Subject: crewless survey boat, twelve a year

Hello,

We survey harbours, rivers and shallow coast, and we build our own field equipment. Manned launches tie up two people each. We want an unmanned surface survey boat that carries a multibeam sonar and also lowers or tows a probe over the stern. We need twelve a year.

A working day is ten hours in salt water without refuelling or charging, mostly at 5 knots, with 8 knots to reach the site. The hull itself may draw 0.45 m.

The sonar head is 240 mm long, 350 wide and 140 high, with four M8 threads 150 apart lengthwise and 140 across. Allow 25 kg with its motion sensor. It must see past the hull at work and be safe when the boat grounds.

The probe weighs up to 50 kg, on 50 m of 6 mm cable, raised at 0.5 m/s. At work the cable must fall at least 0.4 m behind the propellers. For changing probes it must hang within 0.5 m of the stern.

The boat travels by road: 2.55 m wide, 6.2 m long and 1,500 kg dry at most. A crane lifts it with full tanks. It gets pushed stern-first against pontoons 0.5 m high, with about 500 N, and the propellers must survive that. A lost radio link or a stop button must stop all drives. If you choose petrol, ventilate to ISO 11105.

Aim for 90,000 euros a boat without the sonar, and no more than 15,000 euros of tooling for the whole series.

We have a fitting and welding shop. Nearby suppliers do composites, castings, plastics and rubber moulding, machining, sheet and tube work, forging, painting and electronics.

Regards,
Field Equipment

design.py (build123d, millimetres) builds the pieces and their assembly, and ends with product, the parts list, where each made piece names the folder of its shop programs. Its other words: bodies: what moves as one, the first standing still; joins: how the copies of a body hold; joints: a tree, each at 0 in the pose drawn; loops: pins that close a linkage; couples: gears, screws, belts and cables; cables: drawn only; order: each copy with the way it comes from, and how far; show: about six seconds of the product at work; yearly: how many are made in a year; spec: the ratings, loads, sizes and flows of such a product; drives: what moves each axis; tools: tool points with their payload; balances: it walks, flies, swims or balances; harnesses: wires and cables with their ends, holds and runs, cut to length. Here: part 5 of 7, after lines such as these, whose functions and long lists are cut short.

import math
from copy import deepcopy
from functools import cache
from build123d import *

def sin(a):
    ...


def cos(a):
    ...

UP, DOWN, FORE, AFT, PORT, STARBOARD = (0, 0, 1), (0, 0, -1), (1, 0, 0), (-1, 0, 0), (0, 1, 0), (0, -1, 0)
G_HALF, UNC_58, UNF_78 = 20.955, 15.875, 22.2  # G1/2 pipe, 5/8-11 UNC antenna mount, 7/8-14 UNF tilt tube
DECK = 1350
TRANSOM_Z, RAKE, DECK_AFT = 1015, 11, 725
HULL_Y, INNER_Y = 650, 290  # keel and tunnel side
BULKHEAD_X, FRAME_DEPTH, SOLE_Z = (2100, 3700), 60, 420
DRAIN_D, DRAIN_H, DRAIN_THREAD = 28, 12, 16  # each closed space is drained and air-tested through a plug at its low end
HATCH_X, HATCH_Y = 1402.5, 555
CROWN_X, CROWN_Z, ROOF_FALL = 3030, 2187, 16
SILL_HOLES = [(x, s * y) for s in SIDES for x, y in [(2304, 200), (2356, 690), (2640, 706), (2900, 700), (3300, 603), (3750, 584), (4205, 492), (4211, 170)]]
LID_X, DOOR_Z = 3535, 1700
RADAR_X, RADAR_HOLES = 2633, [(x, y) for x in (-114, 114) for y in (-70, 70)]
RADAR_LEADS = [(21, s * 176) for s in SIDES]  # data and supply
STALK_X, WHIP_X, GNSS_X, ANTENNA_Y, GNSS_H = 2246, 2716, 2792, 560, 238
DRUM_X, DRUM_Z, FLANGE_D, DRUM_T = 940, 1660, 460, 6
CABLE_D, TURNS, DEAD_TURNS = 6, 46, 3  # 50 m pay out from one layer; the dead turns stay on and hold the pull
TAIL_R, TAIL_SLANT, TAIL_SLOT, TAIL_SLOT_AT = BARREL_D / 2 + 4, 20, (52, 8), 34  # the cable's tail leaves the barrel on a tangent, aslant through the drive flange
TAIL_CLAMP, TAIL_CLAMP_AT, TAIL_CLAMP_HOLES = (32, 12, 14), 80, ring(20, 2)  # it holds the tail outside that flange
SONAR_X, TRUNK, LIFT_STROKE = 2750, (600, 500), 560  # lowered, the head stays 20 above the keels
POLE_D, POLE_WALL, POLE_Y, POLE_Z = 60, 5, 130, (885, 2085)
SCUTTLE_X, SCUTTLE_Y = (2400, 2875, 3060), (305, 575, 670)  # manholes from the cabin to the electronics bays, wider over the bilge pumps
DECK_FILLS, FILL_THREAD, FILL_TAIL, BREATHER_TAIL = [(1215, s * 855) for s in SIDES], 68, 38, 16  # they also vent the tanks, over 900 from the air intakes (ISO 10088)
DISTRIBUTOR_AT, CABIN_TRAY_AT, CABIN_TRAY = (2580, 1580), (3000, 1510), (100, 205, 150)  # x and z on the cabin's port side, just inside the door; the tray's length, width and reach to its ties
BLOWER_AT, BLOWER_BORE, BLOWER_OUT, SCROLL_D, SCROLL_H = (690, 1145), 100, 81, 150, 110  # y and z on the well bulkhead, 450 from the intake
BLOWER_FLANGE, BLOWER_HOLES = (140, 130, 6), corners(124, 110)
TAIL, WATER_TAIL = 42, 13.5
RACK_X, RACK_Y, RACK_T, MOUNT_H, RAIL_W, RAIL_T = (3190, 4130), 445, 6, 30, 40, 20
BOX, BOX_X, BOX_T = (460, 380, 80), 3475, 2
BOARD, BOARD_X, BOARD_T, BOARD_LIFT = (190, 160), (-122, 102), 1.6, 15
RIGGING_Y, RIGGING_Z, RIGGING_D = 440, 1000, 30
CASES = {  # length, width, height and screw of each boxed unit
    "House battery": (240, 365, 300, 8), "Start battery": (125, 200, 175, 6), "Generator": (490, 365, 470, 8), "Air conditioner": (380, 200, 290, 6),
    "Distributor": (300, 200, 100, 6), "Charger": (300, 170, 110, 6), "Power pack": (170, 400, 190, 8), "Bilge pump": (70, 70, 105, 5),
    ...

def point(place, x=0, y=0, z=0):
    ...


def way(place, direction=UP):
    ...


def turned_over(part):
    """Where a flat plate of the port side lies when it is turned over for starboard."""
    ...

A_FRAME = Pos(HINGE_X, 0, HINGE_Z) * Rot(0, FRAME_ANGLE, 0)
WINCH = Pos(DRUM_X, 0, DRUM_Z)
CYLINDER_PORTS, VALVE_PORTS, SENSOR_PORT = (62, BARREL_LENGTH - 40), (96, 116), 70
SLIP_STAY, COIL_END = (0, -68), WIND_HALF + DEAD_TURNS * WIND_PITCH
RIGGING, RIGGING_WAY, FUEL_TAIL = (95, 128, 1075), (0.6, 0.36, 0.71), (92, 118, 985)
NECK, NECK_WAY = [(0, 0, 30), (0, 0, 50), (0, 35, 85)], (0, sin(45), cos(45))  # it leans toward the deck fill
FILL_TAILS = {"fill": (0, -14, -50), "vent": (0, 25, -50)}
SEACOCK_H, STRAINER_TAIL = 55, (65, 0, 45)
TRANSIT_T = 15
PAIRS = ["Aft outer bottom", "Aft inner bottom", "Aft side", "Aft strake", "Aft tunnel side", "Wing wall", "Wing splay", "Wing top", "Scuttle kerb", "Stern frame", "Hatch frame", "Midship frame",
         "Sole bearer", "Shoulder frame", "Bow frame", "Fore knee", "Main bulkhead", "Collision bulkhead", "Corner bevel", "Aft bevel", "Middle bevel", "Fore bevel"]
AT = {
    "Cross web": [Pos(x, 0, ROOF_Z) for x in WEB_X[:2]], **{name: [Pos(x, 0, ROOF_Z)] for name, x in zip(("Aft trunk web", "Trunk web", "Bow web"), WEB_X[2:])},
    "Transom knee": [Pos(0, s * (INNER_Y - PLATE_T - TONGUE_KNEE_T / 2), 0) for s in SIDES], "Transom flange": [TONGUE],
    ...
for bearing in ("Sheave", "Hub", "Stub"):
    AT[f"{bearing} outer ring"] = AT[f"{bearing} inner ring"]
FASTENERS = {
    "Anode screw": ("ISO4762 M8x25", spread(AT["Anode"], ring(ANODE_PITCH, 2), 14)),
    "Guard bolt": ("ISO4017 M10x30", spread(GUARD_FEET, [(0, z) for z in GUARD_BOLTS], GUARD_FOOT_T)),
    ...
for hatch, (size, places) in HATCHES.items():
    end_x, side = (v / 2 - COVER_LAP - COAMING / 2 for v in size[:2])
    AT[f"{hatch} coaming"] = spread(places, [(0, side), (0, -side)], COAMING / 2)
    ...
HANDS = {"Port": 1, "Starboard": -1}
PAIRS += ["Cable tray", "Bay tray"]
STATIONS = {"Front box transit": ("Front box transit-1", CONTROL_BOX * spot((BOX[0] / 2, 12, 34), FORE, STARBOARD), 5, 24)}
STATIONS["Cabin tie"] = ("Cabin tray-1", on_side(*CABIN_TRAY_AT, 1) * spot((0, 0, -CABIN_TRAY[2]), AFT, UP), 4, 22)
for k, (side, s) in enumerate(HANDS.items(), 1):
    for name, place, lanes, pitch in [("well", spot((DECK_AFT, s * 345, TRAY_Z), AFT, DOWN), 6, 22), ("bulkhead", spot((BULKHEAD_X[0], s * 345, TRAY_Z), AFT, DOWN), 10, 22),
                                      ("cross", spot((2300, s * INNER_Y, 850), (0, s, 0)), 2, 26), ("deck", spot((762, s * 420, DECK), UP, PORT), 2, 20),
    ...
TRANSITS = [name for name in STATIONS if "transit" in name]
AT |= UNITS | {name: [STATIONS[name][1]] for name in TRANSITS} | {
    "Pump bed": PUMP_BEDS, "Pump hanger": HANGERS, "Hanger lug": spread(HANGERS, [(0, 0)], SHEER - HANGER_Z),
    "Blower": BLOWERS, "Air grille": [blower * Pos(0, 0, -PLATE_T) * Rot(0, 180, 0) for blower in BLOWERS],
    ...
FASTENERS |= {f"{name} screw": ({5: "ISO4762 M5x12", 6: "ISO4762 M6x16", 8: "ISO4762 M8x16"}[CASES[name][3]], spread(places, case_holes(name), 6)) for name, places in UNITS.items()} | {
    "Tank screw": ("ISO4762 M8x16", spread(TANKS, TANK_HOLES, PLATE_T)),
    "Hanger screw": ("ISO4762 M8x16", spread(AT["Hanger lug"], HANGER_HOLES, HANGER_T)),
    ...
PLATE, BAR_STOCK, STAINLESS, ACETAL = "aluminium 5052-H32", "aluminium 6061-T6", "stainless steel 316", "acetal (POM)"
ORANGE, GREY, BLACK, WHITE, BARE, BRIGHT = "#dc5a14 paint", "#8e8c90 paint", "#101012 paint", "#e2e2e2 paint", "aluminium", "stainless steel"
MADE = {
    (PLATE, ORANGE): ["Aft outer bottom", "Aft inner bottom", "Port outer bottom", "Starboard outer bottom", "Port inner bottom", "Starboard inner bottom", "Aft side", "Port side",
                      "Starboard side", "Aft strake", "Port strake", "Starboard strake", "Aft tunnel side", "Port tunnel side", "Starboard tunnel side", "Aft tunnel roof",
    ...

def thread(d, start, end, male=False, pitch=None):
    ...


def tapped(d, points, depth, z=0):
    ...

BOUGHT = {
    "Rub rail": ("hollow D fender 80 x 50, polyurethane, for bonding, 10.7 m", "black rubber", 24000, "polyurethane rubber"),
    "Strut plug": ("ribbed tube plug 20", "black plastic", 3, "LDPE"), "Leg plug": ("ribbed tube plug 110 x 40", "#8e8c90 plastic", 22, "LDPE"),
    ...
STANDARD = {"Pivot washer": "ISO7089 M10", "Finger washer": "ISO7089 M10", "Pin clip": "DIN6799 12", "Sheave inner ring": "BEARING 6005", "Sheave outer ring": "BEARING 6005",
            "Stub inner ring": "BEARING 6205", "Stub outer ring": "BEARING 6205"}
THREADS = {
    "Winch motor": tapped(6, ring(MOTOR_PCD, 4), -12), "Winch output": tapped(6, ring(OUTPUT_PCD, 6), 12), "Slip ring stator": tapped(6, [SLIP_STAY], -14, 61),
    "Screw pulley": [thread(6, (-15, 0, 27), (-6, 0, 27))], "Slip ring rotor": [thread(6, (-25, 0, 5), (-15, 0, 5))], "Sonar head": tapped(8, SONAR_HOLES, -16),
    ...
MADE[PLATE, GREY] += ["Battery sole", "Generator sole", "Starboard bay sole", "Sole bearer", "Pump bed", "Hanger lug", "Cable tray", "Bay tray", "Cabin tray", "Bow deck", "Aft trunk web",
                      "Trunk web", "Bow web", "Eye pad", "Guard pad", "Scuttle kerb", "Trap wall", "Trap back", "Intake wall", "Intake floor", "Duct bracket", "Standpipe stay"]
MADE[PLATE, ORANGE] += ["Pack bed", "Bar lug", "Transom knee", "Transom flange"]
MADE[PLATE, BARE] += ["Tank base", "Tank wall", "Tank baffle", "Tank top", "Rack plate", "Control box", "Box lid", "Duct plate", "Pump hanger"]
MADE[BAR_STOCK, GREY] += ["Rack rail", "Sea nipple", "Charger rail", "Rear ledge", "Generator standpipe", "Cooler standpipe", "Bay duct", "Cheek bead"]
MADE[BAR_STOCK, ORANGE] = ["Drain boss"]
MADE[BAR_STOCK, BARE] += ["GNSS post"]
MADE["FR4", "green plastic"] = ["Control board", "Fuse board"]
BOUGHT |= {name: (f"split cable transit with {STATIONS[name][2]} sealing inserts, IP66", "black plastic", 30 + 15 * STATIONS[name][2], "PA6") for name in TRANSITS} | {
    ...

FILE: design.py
    "Bilge pump": ("bilge pump 24 V 20 W with float switch, high-water signal and non-return valve, ignition-protected", "red plastic", 400, "ABS"),
    "Blower": ("flange-mount bilge blower 100, 24 V 40 W, 200 m3/h, continuous duty, ignition-protected", "white plastic", 1700, "ABS"),
    "Extinguisher": ("automatic clean-agent fire extinguisher for 1.7 m3, in its cradle, with pressure switch and terminal box", "red paint", 3400, "steel"),
    "Vapour detector": ("petrol vapour detector 24 V 1 W with alarm contact, ignition-protected", "black plastic", 90, "ABS"),
    "Strainer": ("sea-water strainer G1/2 with lift-out basket, screw lid and hose tail", "black plastic", 320, "PP"),
    "Air grille": ("clamshell vent 100", "#8e8c90 plastic", 130, "ASA"),
    "Drain plug": ("screw plug M16x1.5 with sealing ring, anodised", BARE, 9, "aluminium"),
    "Earth stud": ("earth stud M6, hexagon with a stud at each end", BRIGHT, 16, STAINLESS),
    "Computer": ("fanless mission computer 24 V 50 W", "dark grey paint", 2800, "aluminium"),
    "Network switch": ("PoE network switch 24 V 45 W, 8 ports", "dark grey paint", 1200, "aluminium"),
    "Radio": ("telemetry radio and 4G router 24 V 20 W, with separate fail-safe stop receiver and its relay contact", "dark grey paint", 800, "aluminium"),
    "Sonar processor": ("multibeam sonar processor 24 V 60 W with twin GNSS receiver", "dark grey paint", 3600, "aluminium"),
    "Inertial unit": ("inertial measuring unit in subsea housing, IP68", "red paint", 1200, "aluminium"),
    "Dome camera": ("PoE dome camera 5 W, IP67", "grey plastic", 800, "aluminium"), "Bow camera": ("PoE camera 5 W, IP67", "dark grey plastic", 700, "aluminium"),
    "Side light": ("LED side light 24 V 2 W", "black plastic", 250, "PC"), "Masthead light": ("LED masthead light 24 V 3 W", "white plastic", 150, "PC"),
    "Stern light": ("LED stern light 24 V 2 W, 135 degrees", "black plastic", 150, "PC"),
    "Radar": ("radar dome 19 inch, 24 V 20 W, with supply lead and network lead", "#d8d8d8 plastic", 7400, "ASA"),
    "Wind sensor": ("ultrasonic wind sensor on its stalk", "dark grey plastic", 700, "ASA"),
    "Whip antenna": ("UHF rod antenna", "black plastic", 200, "PA6"), "GNSS antenna": ("GNSS antenna, 5/8-11 mount", "white plastic", 350, "ASA"),
    "Stop button": ("emergency stop button 22 mm, 24 V 3 A, IP67", "red plastic", 70, "PA6"), "Button nut": ("ring nut M22x1", "black plastic", 4, "PA6"),
    "Shore inlet": ("shore power inlet 16 A with screw cap, IP67", "black plastic", 200, "PA6"), "Inlet nut": ("ring nut M48x1.5", "black plastic", 12, "PA6"),
    "Rigging gland": ("conduit gland M40x1.5", "black plastic", 45, "PA6"), "Gland nut": ("ring nut M40x1.5", "black plastic", 8, "PA6"),
    "Pole grommet": ("split cable grommet 50/7", "black rubber", 55, "rubber EPDM"),
    "Tank filler": ("fuel tank flange with gasket, fill neck 38, vent, level sender 10-180 ohm and two pick-ups with anti-siphon shut-off valves", "black plastic", 650, "PA6"),
    "Seacock": ("motorised ball valve G1/2, composite, 24 V 5 W, shut by its spring, IP67", "black plastic", 380, "PA6-GF30"),
    "Main switch": ("lockable rotary switch 22 mm, 24 V 3 A, IP67", "red plastic", 70, "PA6"),
    "Air nozzle": ("flanged air outlet elbow 100 with hose tail", "white plastic", 260, "ABS"),
    "Air duct": ("flexible air duct 100", "black rubber", 440, "TPU"),
    "Inspection plate": ("screw-out inspection plate 150 with O-ring", "#8e8c90 plastic", 240, "ASA"),
}
THREADS |= {
    "Rack mount": [thread(8, (0, 0, 0), (0, 0, -16), True), *tapped(8, [(0, 0)], -18, MOUNT_H)],
    "Earth stud": [thread(6, (0, 0, 0), (0, 0, -9), True)],
    "Box post": [thread(5, (0, 0, 0), (0, 0, -8), True), *tapped(5, [(0, 0)], -12, BOX[2] - BOX_T)],
    "Board post": [thread(3, (0, 0, 0), (0, 0, -8), True), *tapped(3, [(0, 0)], -8, BOARD_LIFT)],
    "Radar": tapped(8, RADAR_HOLES, 18), "Wind sensor": tapped(8, [(0, 0)], 18), "Whip antenna": tapped(8, [(0, 0)], 18),
    "GNSS post": [thread(UNC_58, (0, 0, GNSS_H + 4.5), (0, 0, GNSS_H + 20), True), *tapped(8, [(0, 0)], 22)], "Sea nipple": [thread(G_HALF, (0, 0, 24), (0, 0, 36), True)],
    "GNSS antenna": [thread(UNC_58, (0, 0, 0), (0, 0, 22))], "Seacock": [*tapped(G_HALF, [(0, 0)], 18), *tapped(G_HALF, [(0, 0)], -16, SEACOCK_H)],
    "Strainer": [thread(G_HALF, (0, 0, 0), (0, 0, -14), True)], "Drain plug": [thread(DRAIN_THREAD, (0, 0, 0), (0, 0, -DRAIN_H), True)], "Blower": tapped(5, BLOWER_HOLES, 8),
    "Stop button": [thread(22, (0, 0, 0), (0, 0, -50), True, 1)], "Button nut": [thread(22, (0, 0, 0), (0, 0, 8), False, 1)],
    "Main switch": [thread(22, (0, 0, 0), (0, 0, -50), True, 1)],
    "Shore inlet": [thread(48, (0, 0, 0), (0, 0, -45), True, 1.5)], "Inlet nut": [thread(48, (0, 0, 0), (0, 0, 8), False, 1.5)],
    "Rigging gland": [thread(40, (0, 0, 0), (0, 0, -16), True, 1.5)], "Gland nut": [thread(40, (0, 0, 0), (0, 0, 7), False, 1.5)],
}
for name, title, d in (("Exhaust outlet", "wet exhaust outlet with flap", 40), ("Water outlet", "skin fitting with flap", 22),
                       ("Deck fill", "vented petrol deck fill with flush cap, flame gauze, vent tail", FILL_THREAD)):
    BOUGHT |= {name: (f"{title} and hose tail", "#8e8c90 plastic", d * d // 30, "PA6-GF30"), f"{name} nut": (f"ring nut M{d}x1.5", "black plastic", d // 5, "PA6")}
    THREADS |= {name: [thread(d, (0, 0, 0), (0, 0, -18), True, 1.5)], f"{name} nut": [thread(d, (0, 0, 0), (0, 0, 7), False, 1.5)]}
BOUGHT |= {"Rack mount": ("anti-vibration mount 40 x 30, M8, stud and socket", "black rubber", 90, "steel"),  # rubber between two steel ends, as one solid
           "Box post": ("hexagon spacer M5 x 78, stud and socket", BRIGHT, 32, STAINLESS), "Board post": ("hexagon spacer M3 x 15, stud and socket", BRIGHT, 3, STAINLESS)}

PIECES = {name: {"folder": name.lower().replace(" ", "_"), "material": material, "finish": finish} for (material, finish), names in MADE.items() for name in names}
PIECES |= {name: dict(zip(("bought", "finish", "grams", "material"), row)) for name, row in BOUGHT.items()}
PIECES |= {name: {"bought": standard, "finish": BRIGHT, "material": STAINLESS} for name, standard in (STANDARD | {name: row[0] for name, row in FASTENERS.items()}).items()}
for name, threads in THREADS.items():
    PIECES[name]["threads"] = threads
AT |= {name: places for name, (standard, places) in FASTENERS.items()}


def copies(part, name):
    return [place * part for place in AT[name]]


def both_sides(part):
    return [Location() * part, turned_over(part) * part]


# Free lengths of each run, from hold to hold
CUT_LENGTHS = {
    "Port stop": [125, 1360], "Starboard stop": [125, 1360], "Sonar lift": [125, 635], "Port steering": [125, 425, 385, 385, 392, 450, 528, 430, 890],
    "Port engine": [125, 465, 405, 385, 400, 460, 540, 435], "Port engine hose": [63, 900], "Port engine plus": [470], "Port engine minus": [470],
    "Starboard steering": [120, 440, 385, 385, 392, 450, 528, 430, 890], "Starboard engine": [120, 475, 405, 445, 400, 460, 565, 435],
    "Starboard engine hose": [63, 900], "Starboard engine plus": [470], "Starboard engine minus": [470], "Valves": [120, 500, 430, 385, 400, 460, 540, 430, 515],
    "Winch control": [120, 540, 455, 380, 392, 450, 528, 520, 600], "Drive supply": [119, 705, 300], "Battery monitor": [120, 740, 260],
    "Service supply": [116, 775, 295], "Generator control": [120, 515, 430, 385, 400, 490], "Computer bus": [115, 1090],
    "Starboard fuel level": [125, 570, 455, 385, 400, 460, 715], "Lights": [120, 1360, 375], "Port aft pump": [115, 630, 475, 400, 400, 460, 540, 985],
    "Port bay pump": [115, 670, 505, 1030], "Port blower": [115, 705, 530, 385, 400, 460, 540, 540], "Starboard aft pump": [115, 630, 475, 385, 400, 460, 540, 1020],
    "Starboard bay pump": [115, 670, 505, 1030], "Starboard blower": [115, 705, 530, 385, 400, 460, 540, 540], "Port fuel level": [115, 745, 555, 405, 400, 460, 650],
    "Logic supply": [44], "Radio stop": [285, 425], "Computer supply": [64, 370], "Network switch supply": [64, 220], "Radio supply": [64, 220],
    "Sonar processor supply": [64, 350], "Pack supply": [800, 460, 540, 430, 495], "Winch supply": [845, 460, 540, 570, 610], "Battery minus": [925, 690],
    "Battery plus": [980, 375], "Battery link": [270], "Battery data": [1025, 420], "Battery data link": [265], "Generator output": [930, 615, 460, 184],
    "Cooler supply": [920, 615, 480], "Main switch": [495, 300], "Charger output": [435], "Shore lead": [375], "Hull earth": [465], "Computer network": [195],
    "Radio network": [270], "Sonar processor network": [400], "Tow cable tail": [84, 270], "Probe data": [465, 530, 565, 460, 400, 395, 535, 630, 650],
    "Sonar head": [1235, 1350, 285], "Motion data": [370], "Radar": [570, 1380, 385], "Bow camera": [650, 1380, 415], "Wind": [925, 2065],
    "Port camera": [485, 1380, 445], "Port GNSS": [575, 1380, 995], "Port aerial": [415, 1410, 665], "Starboard camera": [485, 1380, 605],
    "Starboard GNSS": [575, 1385, 315], "Starboard aerial": [415, 1385, 405], "Radar supply": [115, 1445, 615], "Stern light link": [405], "Masthead link": [205],
    "Port light link": [585], "Port alarms": [115, 785, 585, 405, 405, 555], "Port vapour": [570, 540, 750], "Starboard alarms": [115, 785, 585, 395, 400, 570],
    "Starboard vapour": [570, 565, 800], "Port fill": [291], "Port tank vent": [400], "Port fuel": [625, 780], "Port oil a": [1245], "Port oil b": [1290],
    "Port stroke": [1145], "Port aft bilge": [1085], "Starboard fill": [291], "Starboard tank vent": [395], "Starboard fuel": [630, 790], "Starboard oil a": [1245],
    "Starboard oil b": [1290], "Starboard stroke": [1145], "Starboard aft bilge": [1085], "Port bay bilge": [1130], "Starboard bay bilge": [1190],
    "Generator fuel": [385], "Exhaust": [1100], "Sea water 1": [280], "Seacock 1": [225], "Sea water 2": [610], "Seacock 2": [455], "Cooler outlet": [805],
}


# ---- Wiring
# 24 V main, 150 A: two house batteries in series, charged by the generator (55 A) or from shore (16 A), to the distributor.
#     The main switch on the cabin's port side works its isolator; with the power off, both seacocks spring shut.
#     The batteries' BMS reports to the distributor's monitor, and that puts charge, current and warnings on the CAN bus (control board J17).
# 24 V pumps, 4 A, fused ahead of the isolator: four bilge pumps, each on its own fuse; a third core brings its high-water signal back.
# 24 V service, 13 A, behind the isolator: distributor to the fuse board, and from there, each on its own fuse, to computer, switch (which feeds
#     the cameras), radar, radio, sonar processor, control board, navigation lights and each blower. Lights and blowers are switched on the high side.
#     The fuse board is a CAN node too: it reads the bank's voltage, fuel senders, high-water signals, vapour detectors and extinguishers.
#     The computer starts the generator at 40% charge, after four minutes of blower; it stops generator and blowers on fire, and reports each alarm by radio.
# 24 V drive, 65 A, behind the contactor: winch (25 A, own CAN driver; its brake sets without power), power pack (28 A; valves, and
#     the cylinders' stroke sensors by CAN, on J3), and the control board's three bridges: steering on J1 and J7 (3 A each, limited at 4),
#     sonar lift on J9 (5.8 A, limited at 7.4), each with its own current reading and its position signal. The sensors have a 5 V regulator to themselves.
# 12 V, one for each engine: starting battery and the engine's own alternator; throttle, shift, tilt and trim angle go by CAN on J2 and J8.
#     The engine's run circuit also holds the relay that feeds its tilt motor, so the stop loop cuts that too.
# 230 V from shore, 2.2 A: inlet to the charger's RCBO beside it; its earth is bonded to the hull on a stud of its own.
# Stop loop: both buttons (J5, J10), the radio's stop relay (J15) and the watchdog relay in series make RUN, which holds the contactor and three relays,
#     whose dry contacts close the run circuits of the two engines (J2, J8) and the generator (J13).
#     A monostable drops the watchdog relay half a second after the processor's last pulse.

# Plugs of the boards: edge, place along it, nets from pin 1
BUS = ["CANH", "CANL", "GND"]
CONTROL_PLUGS = {
    "J5": (PORT, -84, ["STOP_FEED", "STOP_A"]), "J1": (PORT, -61, ["PS_A", "PS_B", "PS_REF", "PS_POS", "GND"]), "J2": (PORT, -31, [*BUS, "P_IGN_A", "P_IGN_B"]),
    "J3": (PORT, 4, ["RUN", "RAISE", "LOWER", "PUMP", *BUS]), "J4": (PORT, 34, BUS), "J6": (PORT, 59, ["+24D", "GND", "RUN", "GND", "+24D"]), "J17": (PORT, 84, BUS),
    "J10": (STARBOARD, -84, ["STOP_A", "STOP_B"]), "J9": (STARBOARD, -61, ["SL_A", "SL_B", "SL_REF", "SL_POS", "GND"]), "J7": (STARBOARD, -22, ["SS_A", "SS_B", "SS_REF", "SS_POS", "GND"]),
    "J8": (STARBOARD, 8, [*BUS, "S_IGN_A", "S_IGN_B"]), "J13": (STARBOARD, 38, [*BUS, "GEN_A", "GEN_B"]), "J11": (STARBOARD, 70, BUS),
    "J15": (FORE, 32, ["STOP_B", "STOP_C"]), "J12": (FORE, 0, ["+24V", "GND", "CANH", "CANL"]),
}
FUSE_PLUGS = {
    "J1": (PORT, -48, ["+24S", "GND", "+24P", "GND", "+24S"]), "J11": (AFT, 0, CONTROL_PLUGS["J12"][2]),
    **{f"J{n + 1}": (edge, offset, [f"PUMP{n}", "GND", f"WET{n}"]) for n, edge, offset in [(1, PORT, -23), (2, PORT, -3), (3, STARBOARD, -23), (4, STARBOARD, -3)]},
    **{ref: (edge, 50, [f"{bay}_WATCH", "GND", f"{bay}_GAS", f"{bay}_FIRE"]) for ref, edge, bay in [("J14", PORT, "P"), ("J15", STARBOARD, "S")]},
    **{ref: (edge, offset, [net, "GND"]) for ref, edge, offset, net in [
        ("J6", STARBOARD, 30, "RADAR"), ("J7", FORE, 36, "PC"), ("J8", FORE, 12, "LAN"), ("J9", FORE, -12, "RADIO"), ("J10", FORE, -36, "SONAR"),
        ("J12", PORT, 15, "P_FAN"), ("J13", STARBOARD, 15, "S_FAN"), ("J16", PORT, 30, "P_FUEL"), ("J17", STARBOARD, -56, "S_FUEL"), ("J18", STARBOARD, -41, "LIGHTS")]},
}
# M12 bus plugs follow CiA 303-1: 1 screen, 2 supply, 3 ground, 4 high, 5 low. M12 power plugs have plus on 1 and minus on 3 (IEC 61076-2-111)
PINS = {("M12 5", 3): (4, 5, 3), ("M12 5", 4): (2, 3, 4, 5), ("M12 power", 2): (1, 3)}


def socket_row(name, out, z, pitch, **kinds):
    """Sockets side by side on one face of a boxed unit, from port or from aft."""
    length, width, height, _ = CASES[name]
    row = {}
    for k, (label, kind) in enumerate(kinds.items()):
        u = (k - (len(kinds) - 1) / 2) * pitch
        at = (out[0] * (length / 2 + 6), -u, z) if out[0] else (u, out[1] * (width / 2 + 6), z) if out[1] else (u + z, 0, height + 6)
        row[label] = (at, out, kind)
    return row


SOCKETS = {
    "House battery": {"plus": ((0, -130, 312), (0.8, -0.6, 0), "ring M8"), "minus": ((0, 130, 312), (-0.8, 0.6, 0), "ring M8"),
                      **socket_row("House battery", UP, 0, 120, link="M12 5", data="M12 5")},
    "Start battery": {"plus": ((-35, -40, 187), AFT, "ring M6"), "minus": ((-35, 40, 187), AFT, "ring M6")},
    "Generator": {**socket_row("Generator", FORE, 380, 90, control="Deutsch 6", power="screw"), "fuel": ((-170, 0, 476), UP, "fitting"),
                  "exhaust": ((150, 100, 476), UP, "fitting"), "water": ((70, -188, 425), STARBOARD, "fitting"), "seacock": ((125, -188, 410), STARBOARD, "screw")},
    "Air conditioner": {**socket_row("Air conditioner", AFT, 260, 0, power="screw"), "seacock": ((-196, 40, 110), AFT, "screw"),
                        "inlet": ((-196, -50, 50), AFT, "fitting"), "outlet": ((-196, -50, 210), AFT, "fitting")},
    "Distributor": {**{label: ((25 * k - 110, -106, 76), STARBOARD, "screw") for k, label in enumerate(("pack", "winch", "minus", "plus", "generator", "cooler"))},
                    "batteries": ((60, -106, 76), STARBOARD, "M12 5"),
                    **socket_row("Distributor", FORE, 60, 34, charger="screw", switch="screw", service="screw", monitor="M12 5", drive="screw")},
    "Charger": {"mains": ((156, -35, 60), FORE, "screw"), **socket_row("Charger", STARBOARD, 60, 70, earth="screw", output="screw")},
    "Extinguisher": socket_row("Extinguisher", UP, 110, 30, link="screw", alarm="screw"), "Vapour detector": socket_row("Vapour detector", FORE, 18, 0, signal="lead"),
    "Power pack": {**socket_row("Power pack", PORT, 60, 30, port_sensor="M12 5", port_a="fitting", port_b="fitting"),
                   **socket_row("Power pack", STARBOARD, 60, 30, starboard_sensor="M12 5", starboard_a="fitting", starboard_b="fitting"),
                   **socket_row("Power pack", UP, -30, 50, valves="M12 8", power="screw")},
    "Bilge pump": socket_row("Bilge pump", UP, 0, 32, outlet="fitting", power="lead"),
    "Computer": socket_row("Computer", AFT, 30, 42, wind="M12 5", can="M12 5", power="M12 power", lan="RJ45"),
    "Network switch": socket_row("Network switch", AFT, 28, 20, computer="RJ45", radar="RJ45", bow="RJ45", port="RJ45", power="M12 power", starboard="RJ45", probe="RJ45", sonar="RJ45", radio="RJ45"),
    "Radio": socket_row("Radio", AFT, 22, 23, power="M12 power", port="SMA", starboard="SMA", lan="RJ45") | {"stop": ((-50, 48, 56), UP, "screw")},
    "Sonar processor": socket_row("Sonar processor", AFT, 35, 36, lan="RJ45", power="M12 power", port="SMA", starboard="SMA", head="M12 8"),
    "Inertial unit": socket_row("Inertial unit", UP, 20, 0, data="M12 8"),
    "Dome camera": socket_row("Dome camera", AFT, 50, 0, lan="lead"), "Bow camera": socket_row("Bow camera", AFT, 50, 0, lan="lead"),
    "Side light": {"feed": ((-46, 0, 90), AFT, "lead"), "link": ((0, 0, 136), UP, "lead")},
    "Masthead light": socket_row("Masthead light", AFT, 28, 22, feed="lead", link="lead"),
    "Stern light": socket_row("Stern light", AFT, 28, 22, link="lead", feed="lead"),
    "Radar": {label: ((*at, 20), DOWN, "lead") for label, at in zip(("lan", "power"), RADAR_LEADS)}, "Wind sensor": {"data": ((24, 0, 11), FORE, "lead")},
    "Whip antenna": {"coax": ((19, 0, 30), FORE, "lead")}, "GNSS antenna": {"coax": ((38, 0, 0), DOWN, "SMA")},
    "Tank filler": {"pick-up 1": ((-42, 0, 16), AFT, "fitting"), "vent": ((-40, 0, 40), UP, "fitting"), "pick-up 2": ((42, 0, 16), FORE, "fitting"), "level": ((40, 0, 40), UP, "lead")},
}
HARNESSES, LANES = [], {name: [] for name in STATIONS}
CORE_COLOURS = ["red", "black", "white", "blue", "grey", "orange", "brown"]


def rounded(vector, digits=2):
    return [round(v, digits) for v in vector]


def end_on(copy, at, out, kind):
    name, _, number = copy.rpartition("-")
    place = AT[name][int(number) - 1]
    end = {"on": copy, "by": kind, "at": rounded(point(place, *at)), "out": rounded(way(place, out), 4)}
    if kind.startswith("ring"):
        end["row"] = rounded(way(place))
    elif kind[0].isupper():
        end |= {"fitted_in_place": True, "keyed": "numbered sleeve"}
    return end


def socket(name, label, number=1):
    return end_on(f"{name}-{number}", *SOCKETS[name][label])


def hose_tail(copy, z=-TAIL):
    return end_on(copy, (0, 0, z), UP if z > 0 else DOWN, "fitting")


def plug(board, ref):
    return {"board": f"{board} board-1", "ref": ref, "fitted_in_place": True, "keyed": "coding pins"}


def route(name, d, stops, holds):
    """A run through stations (each gives the cable its next free lane), ties and points, with its cut lengths."""
    run, lengths = [stops[0]], iter(CUT_LENGTHS.get(name, []))
    for stop in stops[1:]:
        if isinstance(run[-1], str):
            run.append(next(lengths, 0))
        if isinstance(stop, dict):
            holds["clip"], stop = stop, "clip"
        elif isinstance(stop, str) and stop in STATIONS:
            copy, place, lanes, pitch = STATIONS[stop]
            x = (len(LANES[stop]) - (lanes - 1) / 2) * pitch
            LANES[stop].append((x, d))
            grip = {"by": copy, "at": rounded(point(place, x, 0, TRANSIT_T / 2))} if stop in TRANSITS else {"tie": copy, "at": rounded(point(place, x, d / 2 + 0.3))}
            holds[stop] = grip | {"along": rounded(way(place))}
        run.append(stop if isinstance(stop, str) else rounded(stop))
    return run


def cores(nets, amps, *ends):
    """The first two carry the load, unless each has its own current."""
    loads = amps if isinstance(amps, tuple) else [amps if k < 2 else min(amps, 0.3) for k in range(len(nets))]
    first, second = (PINS.get((end.get("by"), len(nets)), range(1, len(nets) + 1)) for end in ends)
    return [[net, str(first[k]), str(second[k]), CORE_COLOURS[k], loads[k]] for k, net in enumerate(nets)]


def lay(name, kind, d, start, via, end, nets=(), amps=0.1, after="Termination-1"):
    """One cable or hose from end to end."""
    if "board" in start:
        nets = (CONTROL_PLUGS if "Control" in start["board"] else FUSE_PLUGS)[start["ref"]][2]
    harness = {"name": name, "after": after, "ends": {"a": start, "b": end}, "holds": {}}
    harness["runs"] = [route(name, d, ["a", *via, "b"], harness["holds"])]
    if "mm2" in kind:
        harness["wires"] = [[nets[0], "a.1", "b.1", kind, amps]]
    else:
        harness["cables"] = [{"kind": kind, "d": d, "from": "a", "to": "b"} | ({"cores": cores(nets, amps, start, end)} if nets else {})]
    HARNESSES.append(harness)


def to_floor(side):
    """Out of the control box and down through the cabin's floor."""
    s, k = HANDS[side], len(LANES[f"{side} floor transit"])
    return [f"{side} box transit", (3290 + 14 * k, s * (320 + 18 * k), 1460), (3160, s * (363 + 19 * k), 1470), f"{side} floor transit"]


def from_box(side):
    """On to the tray in the electronics bay."""
    s, k = HANDS[side], len(LANES[f"{side} scuttle tie"])
    return [*to_floor(side), (3060, s * (355 + 12 * k), 1220 - 18 * k), f"{side} scuttle tie", f"{side} bay tie"]


def to_stern(side, last=3):
    return [f"{side} bulkhead transit", f"{side} middle tie", f"{side} aft tie"][:last]


def lay_rigging(side, k, ref):
    """Starter leads and control cable in one hose that arches over the motor well."""
    s, name = HANDS[side], f"{side} engine"
    ends = {"a": plug("Control", ref), "b": end_on(f"Engine cowl-{k}", (RIGGING[0], -s * RIGGING[1], RIGGING[2]), (RIGGING_WAY[0], -s * RIGGING_WAY[1], RIGGING_WAY[2]), "lead"),
            "plus": socket("Start battery", "plus", k), "minus": socket("Start battery", "minus", k)}
    holds = {"gland": {"by": f"Rigging gland-{k}", "at": [DECK_AFT - 8, s * RIGGING_Y, RIGGING_Z], "along": FORE}, "fork": {"at": [DECK_AFT + 55, s * RIGGING_Y, RIGGING_Z], "along": FORE}}
    runs = [route(name, 6.7, ["a", *from_box(side), *to_stern(side), "fork"], holds),
            {"via": route(f"{name} hose", RIGGING_D, ["fork", "gland", (540, s * 445, 1070), (320, s * 460, 1240), "b"], holds), "cover": "white conduit 24"},
            *[route(f"{name} {pole}", 6, ["fork", (850, s * 470, 900), (835, ends[pole]["at"][1], 690), pole], holds) for pole in ("plus", "minus")]]
    HARNESSES.append({"name": name, "after": "Termination-1", "ends": ends, "holds": holds, "runs": runs,
                      "wires": [[f"+12V{side[0]}", "plus.1", "b.6", "10 mm2 red", 30], [f"0V{side[0]}", "minus.1", "b.7", "10 mm2 black", 30]],
                      "cables": [{"kind": "5x0.5 screened robot cable", "d": 6.7, "from": "a", "to": "b", "cores": cores(CONTROL_PLUGS[ref][2], (0.1, 0.1, 0.1, 0.3, 0.3), ends["a"], ends["b"])}]})


def lay_sender(side, k, ref):
    s = HANDS[side]
    lay(f"{side} fuel level", "2x0.75 cable", 5.6, plug("Fuse", ref), [*from_box(side), *to_stern(side, 2), (1450, s * 430, 1080), (1270, s * 620, 1090)], socket("Tank filler", "level", k))


def to_distributor():
    """Out of the control box and aft along the cabin's side."""
    k = len(LANES["Cabin tie"])
    return ["Port box transit", (3430 + 27 * k, 380, 1500), (3250, 510 + 22 * k, 1525), "Cabin tie"]


def terminal(label):
    """On the distributor; it is connected through the door."""
    return socket("Distributor", label) | AT_DOOR


IN_CABIN, AT_DOOR = {"after": f"Cabin screw-{len(SILL_HOLES)}"}, {"after": "Distributor screw-4"}
for k, (side, s) in enumerate(HANDS.items(), 1):
    lay(f"{side} stop", "2x0.75 cable", 5.6, plug("Control", ("J5", "J10")[k - 1]), [f"{side} box transit", (3250, s * 270, 1430), (2900, s * 220, 1400), (2600, s * 240, 1450), (2540, s * 380, 1800)],
        end_on(f"Stop button-{k}", (0, 0, -50), DOWN, "screw"), amps=1, **IN_CABIN)
lay("Sonar lift", "5x1 cable", 7.7, plug("Control", "J9"), ["Starboard box transit", (3290, -290, 1460), (3150, -200, 1430), (3060, -40, 1425)], end_on("Lift jack-1", (184, 0, 33), FORE, "lead"), amps=5.8)
for k, (side, s) in enumerate(HANDS.items(), 1):
    lay(f"{side} steering", "5x1 robot cable", 7.7, plug("Control", ("J1", "J7")[k - 1]), [*from_box(side), *to_stern(side), f"{side} well transit", (520, s * 250, 1090), (300, s * 70, 960), (170, s * 60, 950)],
        end_on(f"Steering actuator-{k}", (26, 0, 55), AFT, "lead"), amps=3)
    lay_rigging(side, k, ("J2", "J8")[k - 1])
lay("Valves", "7x0.5 screened cable", 7.6, plug("Control", "J3"), [*from_box("Port"), *to_stern("Port"), "Port well transit", (590, 250, 1130), (565, 60, 1080)], socket("Power pack", "valves"), amps=0.3)
lay("Winch control", "3x0.5 screened cable", 5.8, plug("Control", "J4"), [*from_box("Port"), *to_stern("Port"), (830, 400, 1200), "Port deck transit", (800, 410, 1540), (925, 350, 1660), (DRUM_X, 270, DRUM_Z + 7)],
    end_on("Winch motor-1", (0, -7, 3), UP, "lead"))

lay("Drive supply", "5x1.5 cable", 8.8, plug("Control", "J6"), to_distributor(), socket("Distributor", "drive"), amps=(5.9, 5.9, 0.2, 5.9, 5.9), **AT_DOOR)
lay("Battery monitor", "3x0.5 screened cable", 5.8, plug("Control", "J17"), to_distributor(), socket("Distributor", "monitor"), **AT_DOOR)
lay("Service supply", "5x1.5 cable", 8.8, plug("Fuse", "J1"), to_distributor(), socket("Distributor", "service"), amps=(6.5, 8.3, 3.6, 8.3, 6.5), **AT_DOOR)
lay("Generator control", "5x0.5 screened cable", 6.7, plug("Control", "J13"), [*from_box("Starboard"), "Starboard bulkhead transit", (1990, -400, 1040), (2010, -490, 880)], socket("Generator", "control"))
lay("Computer bus", "3x0.5 screened cable", 5.8, plug("Control", "J11"), ["Starboard box transit", (3490, -270, 1500), (3770, -200, 1510), (3790, 250, 1480)], socket("Computer", "can"))
lay_sender("Starboard", 2, "J17")
lay("Lights", "2x1 cable", 6, plug("Fuse", "J18"), ["Starboard box transit", (3420, -380, 1560), (2750, -330, 1950), "Starboard roof transit", (2632, -350, 2450)], socket("Side light", "feed", 2), amps=0.4, **IN_CABIN)
for k, (side, s) in enumerate(HANDS.items()):
    lay(f"{side} aft pump", "3x1 cable", 6.4, plug("Fuse", f"J{2 + 2 * k}"), [*from_box(side), *to_stern(side), (1020, s * 400, 990), (990, s * 600, 800), (985, s * 645, 490)],
        socket("Bilge pump", "power", 1 + 2 * k), amps=0.9)
    lay(f"{side} bay pump", "3x1 cable", 6.4, plug("Fuse", f"J{3 + 2 * k}"), [*from_box(side)[:-1], (2720, s * 420, 1000), (2640, s * 620, 800), (2540, s * 670, 560)], socket("Bilge pump", "power", 2 + 2 * k), amps=0.9)
    lay(f"{side} blower", "2x1 cable", 6, plug("Fuse", f"J{12 + k}"), [*from_box(side), *to_stern(side), (980, s * 410, 1110), (850, s * 500, 1160), (815, s * 590, 1200)],
        end_on(f"Blower-{k + 1}", (-s * 35, SCROLL_H / 2 + 25, BLOWER_OUT), (-s, 0, 0), "lead"), amps=1.7)
lay_sender("Port", 1, "J16")
lay("Logic supply", "4x0.75 cable", 6.6, plug("Fuse", "J11"), [], plug("Control", "J12"), amps=0.8)
lay("Radio stop", "2x0.75 cable", 5.6, plug("Control", "J15"), [(3530, 45, 1468), (3630, 55, 1468), "Front box transit", (3850, 0, 1530), (3960, -60, 1550)], socket("Radio", "stop"), amps=1)
for ref, unit, amps in (("J7", "Computer", 2), ("J8", "Network switch", 1.9), ("J9", "Radio", 0.9), ("J10", "Sonar processor", 2.5)):
    lay(f"{unit} supply", "2x1 cable", 6, plug("Fuse", ref), ["Front box transit"], socket(unit, "power"), amps=amps)

# Heavy cables
lay("Pack supply", "2x10 cable", 14.1, terminal("pack"), [(2440, 630, 1250), (2330, 450, 1070), *to_stern("Port"), "Port well transit", (620, 260, 1090), (615, 70, 1050)], socket("Power pack", "power"), ["+24D", "GND"], 28)
lay("Winch supply", "2x6 cable", 11.5, terminal("winch"), [(2470, 635, 1230), (2340, 460, 1040), *to_stern("Port"), (850, 420, 1160), "Port deck transit", (810, 440, 1530), (930, 370, 1645), (DRUM_X, 270, DRUM_Z - 4)],
    end_on("Winch motor-1", (0, 4, 3), UP, "lead"), ["+24D", "GND"], 25)
lay("Battery minus", "70 mm2 black", 14, terminal("minus"), [(2495, 650, 1130), (2340, 630, 880), "Port power transit", (1950, 520, 850), (1760, 385, 830), (1645, 365, 775)], socket("House battery", "minus"), ["GND"], 95)
lay("Battery plus", "70 mm2 red", 14, terminal("plus"), [(2525, 655, 1110), (2355, 632, 850), "Port power transit", (1950, 550, 775)],
    end_on("House battery-2", SOCKETS["House battery"]["plus"][0], (0.8, 0.6, 0), "ring M8"), ["+24M"], 95)
lay("Battery link", "70 mm2 red", 14, end_on("House battery-1", SOCKETS["House battery"]["plus"][0], (-0.8, -0.6, 0), "ring M8"), [(1662, 735, 745)], socket("House battery", "minus", 2), ["MID"], 95)
BMS = ["BMS_V", "BMS_0", "BMS_H", "BMS_L"]
lay("Battery data", "4x0.25 screened cable", 5.5, terminal("batteries"), [(2630, 660, 1200), (2380, 640, 815), "Port power transit", (1990, 625, 830), (1900, 585, 910)], socket("House battery", "data", 2), BMS)
lay("Battery data link", "4x0.25 screened cable", 5.5, socket("House battery", "link"), [(1662, HATCH_Y, 870)], socket("House battery", "link", 2), BMS)
lay("Generator output", "2x16 cable", 17, terminal("generator"), [(2555, 610, 1130), (2430, 510, 900), "Port cross transit", "Starboard cross transit", (2260, -540, 840), "Starboard power transit"],
    socket("Generator", "power"), ["+24M", "GND"], 55)
lay("Cooler supply", "2x4 cable", 9.8, terminal("cooler"), [(2585, 600, 1120), (2450, 470, 890), "Port cross transit", "Starboard cross transit", (2370, -375, 830), (2470, -365, 790), (2570, -440, 710)],
    socket("Air conditioner", "power"), ["+24M", "GND"], 17)
lay("Main switch", "2x0.75 cable", 5.6, end_on("Main switch-1", (0, 0, -50), DOWN, "screw"), [(3380, 530, 1560), (3250, 590, 1545), "Cabin tie"], socket("Distributor", "switch"), ["ON_A", "ON_B"], 0.2, **AT_DOOR)
lay("Charger output", "2x4 cable", 9.8, socket("Charger", "output"), [(3020, 635, 1680)], socket("Distributor", "charger"), ["+24M", "GND"], 16, **AT_DOOR)
lay("Shore lead", "3x1.5 cable", 8.5, end_on("Shore inlet-1", (0, 0, -45), DOWN, "screw"), [(3400, 510, 1760), (3310, 590, 1840)], socket("Charger", "mains"), ["L", "N", "PE"], 2.2, **IN_CABIN)
for core, colour in zip(HARNESSES[-1]["cables"][0]["cores"], ("brown", "blue", "green-yellow")):
    core[3] = colour

lay("Hull earth", "4 mm2 green-yellow", 4.2, socket("Charger", "earth"), [(2960, 575, 1430)], end_on("Earth stud-1", (0, 0, 10), AFT, "ring M6"), ["PE"], **IN_CABIN)

# Data
for unit, label, x in (("Computer", "computer", 3880), ("Radio", "radio", 3860), ("Sonar processor", "sonar", 3830)):
    a, b = socket(unit, "lan"), socket("Network switch", label)
    lay(f"{unit} network", "Cat6", 5.5, a, [(x, (a["at"][1] + b["at"][1]) / 2, 1480)], b)
lay("Tow cable tail", "6x0.14 screened cable", CABLE_D, end_on("Wound cable-1", (TAIL_R, 0, -COIL_END), (0, -cos(TAIL_SLANT), -sin(TAIL_SLANT)), "lead"),
    [{"by": "Tail clamp-1", "at": rounded(point(AT["Tail clamp"][0], z=TAIL_CLAMP[2] / 2)), "along": UP}, point(WINCH, 130, -192, 128), point(WINCH, 86, -200, 55)],
    end_on("Slip ring rotor-1", (25, 0, 5), FORE, "solder"), ["TXP", "TXN", "RXP", "RXN", "+48P", "0VP"], after="Wound cable-1")
lay("Probe data", "Cat6", 6, end_on("Slip ring stator-1", (-42, 0, 28), AFT, "lead"), [(820, -270, 1650), (770, -390, 1520), "Starboard deck transit", (830, -410, 1200), *to_stern("Starboard")[::-1], "Starboard bay tie",
                                                                                      "Starboard scuttle tie", (3070, -440, 1130), "Starboard floor transit", (3170, -480, 1460), (3400, -470, 1430), "Starboard rack tie", (3790, -280, 1450), (3830, 0, 1460)], socket("Network switch", "probe"))
lay("Sonar head", "4x0.25 screened robot cable", 7, end_on("Sonar head-1", (0, -POLE_Y, 0), UP, "lead"),
    [{"by": "Pole grommet-1", "at": [SONAR_X, -POLE_Y, POLE_Z[1] - 8], "along": UP}, (SONAR_X + 70, -160, 2160), (3000, -250, 1900), (3350, -380, 1540), "Starboard rack tie"], socket("Sonar processor", "head"), ["+48H", "0VH", "DP", "DN"], 1)
lay("Motion data", "4x0.25 screened cable", 5.5, socket("Inertial unit", "data"), [(SONAR_X - 45, 0, 1090), (SONAR_X - 110, 0, 1000)], end_on("Sonar head-1", (-110, 0, 0), UP, "lead"),
    ["+12I", "0VI", "TX", "PPS"], 0.4, after="Inertial unit screw-2")

# Mast
lay("Radar", "Cat6", 6, socket("Radar", "lan"), [(2654, 176, 2580), (2638, 290, 2400), "Port roof transit", (2750, 340, 1950), (3350, 380, 1520), "Port rack tie"], socket("Network switch", "radar"), **IN_CABIN)
lay("Bow camera", "Cat6", 6, socket("Bow camera", "lan"), [(2700, 120, 2550), (2638, 300, 2420), "Port roof transit", (2750, 355, 1950), (3350, 395, 1520), "Port rack tie"], socket("Network switch", "bow"), **IN_CABIN)
lay("Wind", "4x0.25 screened cable", 5.5, socket("Wind sensor", "data"), [(2520, 0, 2640), (2590, -10, 2610), (2630, -150, 2500), (2638, -300, 2380), "Starboard roof transit", (2750, -340, 1950), (3400, -300, 1560), (3780, 0, 1520), (3830, 330, 1470)],
    socket("Computer", "wind"), ["+12W", "0VW", "WIND_H", "WIND_L"], 0.1, **IN_CABIN)
for k, (side, s) in enumerate(HANDS.items(), 1):
    down = [f"{side} roof transit", (2750, s * 375, 1950), (3350, s * 410, 1520), f"{side} rack tie"]
    lay(f"{side} camera", "Cat6", 6, socket("Dome camera", "lan", k), [(2680, s * 260, 2530), (2638, s * 330, 2400), *down], socket("Network switch", side.lower()), **IN_CABIN)
    lay(f"{side} GNSS", "coax", 5, socket("GNSS antenna", "coax", k), [(2780, s * 490, 2450), (2700, s * 370, 2420), *down], socket("Sonar processor", side.lower()), **IN_CABIN)
    lay(f"{side} aerial", "coax", 5, socket("Whip antenna", "coax", k), [(2705, s * 420, 2412), (2645, s * 380, 2390), *down], socket("Radio", side.lower()), **IN_CABIN)
lay("Radar supply", "2x1 cable", 6, plug("Fuse", "J6"), ["Starboard box transit", (3470, -400, 1560), (2750, -400, 1950), "Starboard roof transit", (2620, -330, 2430), (2654, -176, 2580)], socket("Radar", "power"), amps=0.9, **IN_CABIN)
lay("Stern light link", "2x1 cable", 6, socket("Side light", "link", 2), [(2735, -300, 2430), (2745, -150, 2550)], socket("Stern light", "feed"), ["LIGHTS", "GND"], 0.3, **IN_CABIN)
lay("Masthead link", "2x1 cable", 6, socket("Stern light", "link"), [], socket("Masthead light", "feed"), ["LIGHTS", "GND"], 0.2, **IN_CABIN)
lay("Port light link", "2x1 cable", 6, socket("Masthead light", "link"), [(2780, 0, 2540), (2735, 300, 2430)], socket("Side light", "link", 1), ["LIGHTS", "GND"], 0.1, **IN_CABIN)

# Alarms: both contacts are closed while all is well, so a broken wire raises one too
for k, (side, s) in enumerate(HANDS.items(), 1):
    ref = f"J{13 + k}"
    lay(f"{side} alarms", "4x0.5 cable", 5.7, plug("Fuse", ref), [*from_box(side), f"{side} bulkhead transit", (1960, s * 400, 990), (1870, s * 520, 1090), (1885, s * 560, 1185)], socket("Extinguisher", "alarm", k))
    lay(f"{side} vapour", "3x0.5 cable", 5.2, socket("Extinguisher", "link", k), [(1830, s * 590, 1200), (1750, s * 420, 1040), *to_stern(side)[1:], (1035, s * 410, 950), (1010, s * 640, 800), (965, s * 678, 620)],
        socket("Vapour detector", "signal", k), FUSE_PLUGS[ref][2][:3], after="Earth stud-1")

# Fuel, oil and water: hoses are laid as cables without cores, and their clips and unions are not drawn
for k, (side, s) in enumerate(HANDS.items(), 1):
    lay(f"{side} fill", "black fuel hose 48x38", 48, end_on(f"Tank filler-{k}", NECK[-1], NECK_WAY, "fitting"), [], end_on(f"Deck fill-{k}", FILL_TAILS["fill"], DOWN, "fitting"))
    lay(f"{side} tank vent", "black fuel hose 22x16", 22, socket("Tank filler", "vent", k), [(1205 - s * 55, s * 820, 1140)], end_on(f"Deck fill-{k}", FILL_TAILS["vent"], DOWN, "fitting"))
    lay(f"{side} fuel", "black fuel hose 12x6", 12, socket("Tank filler", f"pick-up {k}", k), [(1020, s * 600, 1020), (900, s * 400, 1080), f"{side} well transit", (520, s * 350, 1040), (300, s * 390, 1080)],
        end_on(f"Engine cowl-{k}", (FUEL_TAIL[0], -s * FUEL_TAIL[1], FUEL_TAIL[2]), (0.7, -s * 0.7, 0), "fitting"))
    for line, z in zip("ab", VALVE_PORTS):
        lay(f"{side} oil {line}", "black hydraulic hose 9x4", 9, socket("Power pack", f"{side.lower()}_{line}"), [(490 + z, s * 600, 770), (440 + z, s * 785, 950), (400 + z, s * 790, 1230), (330 + z, s * 830, 1215 + z)],
            end_on(f"Cylinder barrel-{k}", (44, 0, z), FORE, "fitting"))
    lay(f"{side} stroke", "4x0.25 screened robot cable", 5.5, socket("Power pack", f"{side.lower()}_sensor"), [(560, s * 600, 760), (510, s * 775, 950), (470, s * 785, 1200), (400, s * 830, 1265)],
        end_on(f"Cylinder barrel-{k}", (32, 0, SENSOR_PORT), FORE, "lead"), ["RUN", "GND", "CANH", "CANL"])
    lay(f"{side} aft bilge", "PVC hose 18x13", 18, socket("Bilge pump", "outlet", 2 * k - 1), [(945, s * 630, 800), (915, s * 570, 1170), (860, s * 525, 1245)], hose_tail(f"Water outlet-{k}"), after="Earth stud-1")
lay("Port bay bilge", "PVC hose 18x13", 18, socket("Bilge pump", "outlet", 2), [(2535, 580, 650), (2545, 440, 1000), (2495, 440, 1230)], hose_tail("Water outlet-3"))
lay("Starboard bay bilge", "PVC hose 18x13", 18, socket("Bilge pump", "outlet", 4), [(2525, -630, 900), (2495, -530, 1230)], hose_tail("Water outlet-4"))
lay("Generator fuel", "black fuel hose 12x6", 12, socket("Tank filler", "pick-up 1", 2), [(1350, -650, 990), (1450, -580, 1000)], socket("Generator", "fuel"))
lay("Exhaust", "black exhaust hose 32x25", 32, socket("Generator", "exhaust"), [(1830, -455, 1120), (1940, -460, 1210), (2055, -470, 1090), (2060, -480, 800)], hose_tail("Exhaust outlet-1"))  # a swan neck keeps the sea out
for k, (unit, label, hose, lead) in enumerate([("Generator", "water", [(1775, -860, 910)], [(1815, -865, 870)]),  # each unit opens its own seacock only while it runs
                                               ("Air conditioner", "inlet", [(2545, -530, 560), (2530, -560, 860)], [(2590, -385, 600), (2590, -400, 820)])], 1):
    lay(f"Sea water {k}", "PVC hose 18x13", 18, socket(unit, label), hose, end_on(f"Strainer-{k}", STRAINER_TAIL, FORE, "fitting"), after="Strainer-2")
    lay(f"Seacock {k}", "2x0.75 cable", 5.6, socket(unit, "seacock"), lead, end_on(f"Seacock-{k}", (0, 66, 40), PORT, "lead"), [f"COCK{k}", "GND"], 0.2)
lay("Cooler outlet", "PVC hose 18x13", 18, socket("Air conditioner", "outlet"), [(2575, -505, 760), (2560, -480, 1130), (2495, -425, 1240)], hose_tail("Water outlet-5"))


# ---- Bodies, joins and order of assembly

def every(*names, side=None):
    """All copies of these pieces, or the half of them that is to port (0) or to starboard (1)."""
    found = []
    for name in names:
        if name not in PIECES:
            found.append(name)
            continue
        count = 2 if name in PAIRS else len(AT.get(name, [0]))
        numbers = range(count) if side is None or count == 1 else range(side * count // 2, (side + 1) * count // 2)
        found += [f"{name}-{k + 1}" for k in numbers]
    return found


def place_of(copy):
    name, _, number = copy.rpartition("-")
    return AT[name][int(number) - 1]


JOINS = []


def join(how, first, *others, side=None):
    """Joins the copies of each other piece, shared out evenly, to those of the first."""
    for other in others:
        a, b = every(first, side=side), every(other, side=side)
        count = max(len(a), len(b))
        JOINS.extend(pair for k in range(count) if (pair := [a[k * len(a) // count], b[k * len(b) // count], how]) not in JOINS)


def put(names, toward=UP, travel=0, side=None):
    """One step for each copy."""
    return [{"put": [copy], "from": rounded(toward, 6), "travel": travel} for copy in every(*names.split(", "), side=side)]


def insert(names, travel=80, side=None, direction=UP, only=slice(None), beyond=None):
    """Copies that go in along their own axis, after a first move from beyond; those of one piece and one way share a step."""
    steps = {}
    for name in names.split(", "):
        for copy in every(name, side=side)[only]:
            steps.setdefault((name, *rounded(way(place_of(copy), direction), 6)), []).append(copy)
    shank = {name: int(standard.split("x")[1]) + 3 for name, (standard, _) in FASTENERS.items() if "x" in standard}
    if beyond:
        return [{"put": same, "path": [rounded(Vector(toward) * travel, 3), beyond]} for (name, *toward), same in steps.items()]
    return [{"put": same, "from": toward, "travel": shank.get(name, travel)} for (name, *toward), same in steps.items()]


def bring(names, travel, way_in, only=slice(None)):
    """Copies that are brought in by hand, one by one, past the points that way_in gives."""
    steps = []
    for copy in every(*names.split(", "))[only]:
        seat, free = point(place_of(copy)), point(place_of(copy), z=travel)
        points = [seat, free, *map(Vector, way_in(free, math.copysign(1, free.Y)))]
        steps.append({"put": [copy], "path": [rounded(b - a, 3) for a, b in zip(points, points[1:])]})
    return steps


def below_deck(p, s):
    x, y = (HATCH_X + 300, HATCH_Y) if p.X < BULKHEAD_X[0] else (SCUTTLE_X[1], sum(SCUTTLE_Y[:2]) / 2)
    return [(p.X, s * HULL_Y, 900), (x, s * y, 900), (x, s * y, DECK + 300)]


def at_transom(p, s):
    return [(DECK_AFT / 2, p.Y, p.Z), (DECK_AFT / 2, p.Y, DECK + 300)]


def over_standpipes(p, s):
    x = HATCH_X + 300 if p.X < BULKHEAD_X[0] else p.X + 30
    return [(x, s * HATCH_Y, p.Z), (x, s * HATCH_Y, DECK + 300)]


def through_door(p, s):
    return [(p.X, s * 330, p.Z), (DISTRIBUTOR_AT[0] - 40, s * 330, DOOR_Z), (DISTRIBUTOR_AT[0] - 40, s * 200, DOOR_Z), (HATCH_X + 300, s * 200, DOOR_Z), (HATCH_X + 300, s * 200, 2 * DOOR_Z)]


def through_trunk(p, s):
    return [(SONAR_X, 0, p.Z), (SONAR_X, 0, DECK + 300)]


def through_lid(p, s):
    return [(p.X + 0.05 * (LID_X - p.X), 0.95 * p.Y, 1560), (LID_X - 100, s * 250, 1700), (LID_X - 100, s * 250, CROWN_Z + 100)]


def through_window(p, s):
    x = min(p.X, DRUM_X + 165)
    return [(x, p.Y, p.Z + 5), (x, s * HATCH_Y, p.Z + 5), (x, s * HATCH_Y, CROWN_Z)]


def together(names, toward, travel, side=None):
    return [{"put": every(*names.split(", "), side=side), "from": rounded(toward, 6), "travel": travel}]


def aside(name, steps):
    """What is built on the bench; its first piece only has to lie there."""
    return [{"group": name, "steps": [{"put": steps[0]["put"]}, *steps[1:]]}]


def group(name, steps, toward, travel):
    return aside(name, steps) + put(f"@{name}", toward, travel)


def bolt_down(*names, travel=1100):
    return [step for name in names for step in put(name, UP, travel) + insert(f"{name} screw")]


# Hull: MIG welds with 5356 wire. Cabin, mast, tanks and guards: TIG
# Cut plates are deburred by hand. Before painting, corner welds are dressed round and free plate edges are broken 0.5
join("weld", "Aft tunnel roof", "Fore tunnel roof", "Well floor", "Cross web-1")
join("weld", "Fore tunnel roof", "Cross web-2", "Aft trunk web", "Trunk web", "Bow web", "Bow plate")
join("weld", "Well floor", "Transom", "Well bulkhead", "Wing wall", "Wing splay", "Pack bed")
join("weld", "Transom", "Engine pad", "Guard pad", "Bar lug", "Transom flange")
join("weld", "Transom knee", "Transom", "Transom flange", "Well floor", "Aft tunnel side")
for plate, drain in zip(("Transom", "Transom", "Aft tunnel roof", "Fore tunnel roof", "Port inner bottom", "Starboard inner bottom"), every("Drain boss")):
    join("weld", plate, drain)
join("weld", "Eye pad", "Lifting eye")
join("weld", "Trap back", "Trap wall")
join("weld", "Intake wall", "Wing wall", "Intake floor")
join("weld", "Intake floor", "Wing wall")
join("weld", "Duct bracket", "Well bulkhead", "Bay duct")
join("weld", "Hanger lug", "Aft deck")
join("weld", "Port cabin side", "Cabin tray", *every("Charger rail")[:4])
join("weld", "Bow strake", "Bow plate", "Bow deck")
join("weld", "Bow plate", "Bow eye")
join("weld", "Aft deck", "Well bulkhead", "Middle deck", "Hatch coaming", "Hatch end coaming", "Clevis lug", "Winch seat", "Eye pad-1", "Eye pad-3", "Deck knee", "Cross web-2", "Main bulkhead")
join("weld", "Middle deck", "Fore deck", "Trunk coaming", "Trunk end coaming", "Cabin sill", "Aft trunk web", "Trunk web", "Scuttle kerb")
join("weld", "Fore deck", "Rack rail", "Cabin sill", "Eye pad-2", "Eye pad-4", "Fore knee", "Bow web", "Collision bulkhead")
join("weld", "Bow deck", "Fore deck", "Rack rail", "Cabin sill", "Bow web", "Collision bulkhead")
join("weld", "Generator standpipe", "Starboard outer bottom", "Standpipe stay-1", "Sea nipple-1")
join("weld", "Cooler standpipe", "Starboard inner bottom", "Standpipe stay-2", "Sea nipple-2")
join("weld", "Main bulkhead-2", "Standpipe stay-1")
join("weld", "Starboard tunnel side", "Standpipe stay-2")
join("weld", "Starboard bay sole", "Midship frame-2", "Shoulder frame-2")
join("weld", "Cabin roof", "Rear bevel", "Nose bevel", "Lid coaming", "Lid end coaming", *every("Mast pad")[:4])
for pad, tube in zip(every("Mast pad"), every("Mast post", "Mast stay") + sorted(2 * every("Grab rail"))):
    join("weld", pad, tube)
join("weld", "Gooseneck", "Vent flange")
join("weld", "Cabin rear", "Cabin flange", "Rear bevel", "Corner bevel", "Door coaming", "Door end coaming", "Rear ledge", *every("Mast pad")[4:])
join("weld", "Cabin front", "Cabin flange", "Soffit")
join("weld", "Nose bevel", "Soffit", "Fore bevel")
join("weld", "Mast plate", "Mast post", "Mast stay", "Mast fairing", "Mast back")
join("weld", "Radar plate", "Mast fairing", "Mast back")
join("weld", "Antenna shelf", "Mast post", "Mast stay", "Shelf rib")
SOLES = ["Battery sole", "Generator sole"]
for k, side in enumerate(HANDS):
    aft = ["Aft tunnel side", "Aft inner bottom", "Aft outer bottom", "Aft side", "Aft strake"]
    fore = [f"{side} {name[4:]}" for name in aft]
    for n, (a, b) in enumerate(zip(aft, fore)):
        join("weld", a, b, *aft[n + 1:n + 2], "Transom" if n < 4 else "Wing top", "Stern frame", "Hatch frame", side=k)
        join("weld", b, *fore[n + 1:n + 2], ["Fore deck", *["Bow plate"] * 3, "Bow strake"][n], "Main bulkhead", "Midship frame", "Shoulder frame", "Collision bulkhead", "Bow frame", side=k)
    for plate, stringer in zip(aft[1:4], every("Stringer", side=k)):
        join("weld", plate, stringer, side=k)
    join("weld", aft[0], "Aft tunnel roof", "Well floor", "Aft deck", "Cross web-1", f"Anode pad-{2 * k + 1}", f"Anode pad-{2 * k + 2}", side=k)
    join("weld", fore[0], "Fore tunnel roof", "Middle deck", "Bow deck", "Cross web-2", "Aft trunk web", "Trunk web", "Bow web")
    join("weld", fore[4], "Aft deck", "Middle deck", "Fore deck", "Bow deck", "Fore knee", side=k)
    join("weld", aft[4], "Deck knee", side=k)
    join("weld", "Aft deck", "Aft strake", "Wing top", side=k)
    join("weld", "Wing wall", "Wing top", "Well bulkhead", side=k)
    join("weld", "Wing splay", "Wing wall", "Wing top", "Transom", side=k)
    join("weld", f"Trap wall-{2 * k + 1}", f"Trap wall-{2 * k + 2}")
    join("weld", f"{side} cabin side", f"Trap wall-{2 * k + 1}", f"Trap wall-{2 * k + 2}")
    join("weld", "Cylinder pad", "Wing top", f"Cylinder lug-{2 * k + 1}", f"Cylinder lug-{2 * k + 2}", side=k)
    join("weld", SOLES[k], "Stern frame", "Hatch frame", "Sole bearer", side=k)
    join("weld", "Sole bearer", *aft[:4], side=k)
    join("weld", "Pump bed", "Midship frame", side=k)
    join("weld", "Hanger lug", f"Deck knee-{2 * k + 1}", side=k)
    join("weld", "Main bulkhead", f"Charger rail-{2 * k + 5}", f"Charger rail-{2 * k + 6}", side=k)
    join("weld", "Cable tray", "Stern frame", "Hatch frame", side=k)
    join("weld", "Bay tray", "Midship frame", side=k)
    join("weld", f"{side} cabin side", "Cabin flange", "Cabin rear", "Soffit", "Aft bevel", "Middle bevel", "Fore bevel", side=k)
    join("weld", f"{side} dark panel", "Cabin flange", "Cabin front", "Soffit")
    join("weld", "Cabin roof", "Corner bevel", "Aft bevel", "Middle bevel", "Fore bevel", side=k)
    join("weld", "Aft bevel", "Corner bevel", "Middle bevel", side=k)
    join("weld", "Middle bevel", "Fore bevel", side=k)
    join("weld", "Lower leg", "Upper leg", f"Cylinder lug-{2 * k + 5}", f"Cylinder lug-{2 * k + 6}", side=k)  # the mitre is welded all round, over its splices
    join("glue", "Rub rail", "Aft side", "Aft strake", fore[3], fore[4], "Bow plate", side=k)  # polyurethane adhesive
join("weld", "Tank wall", "Tank base", "Tank top", "Tank baffle")
join("weld", "Tank wall-1", "Tank wall-2")
join("weld", "Tank wall-3", "Tank wall-4")
join("weld", "Guard", "Guard foot", "Guard strut")
join("weld", "Guard foot", "Guard strut")
join("weld", "Head beam", "Beam end", "Cheek", "Brace")
join("weld", "Upper leg", "Beam end")  # all round: the weld carries the block's torque, and the three screws set the head square for it
join("weld", "Cheek", "Brace", "Cheek bead")
join("weld", "Hinge pin", "Pin keeper")
join("weld", "Belt cover", "Belt shroud")
join("weld", "Trunk cover", "Pole guide")
join("weld", "Sonar plate", "Sonar pole", "Steady pole")
for seat, piece in [("Leg foot", "Hinge bush"), ("Sheave", "Sheave outer ring"), ("Drum hub", "Hub outer ring"), ("Stub axle", "Stub inner ring"),
                    ("Bearing housing", "Stub outer ring"), ("Wind carriage", "Carriage bush"), ("Port winch side", "Screw bush-1"), ("Starboard winch side", "Screw bush-2"),
                    ("Pole guide-2", "Pole bush"), ("Guard strut", "Strut plug"), ("Upper leg", "Leg plug"), ("Sonar pole", "Pole grommet"),
                    ("Pole guide-1", "Steady bush"), ("Pole guide-1", "Steady collar"), ("Steady collar", "Steady seal"),
                    ("Steady pole", "Pole plug"), ("Pole bush", "Pole wiper"), ("Wind carriage", "Wind finger"), ("Bar lug", "Bar bush"),
                    ("Air duct", "Air conditioner"), ("Air duct", "Air nozzle")]:
    join("press", seat, piece)
join("clamp", "Crosshead", "Sonar pole", "Steady pole")

FRAME_AFT, FRAME_UP = way(A_FRAME, AFT), way(A_FRAME)
ORDER = [{"put": ["Fore tunnel roof-1"]}, *put("Aft tunnel roof, Cross web, Aft trunk web, Trunk web, Bow web", UP, 100)]
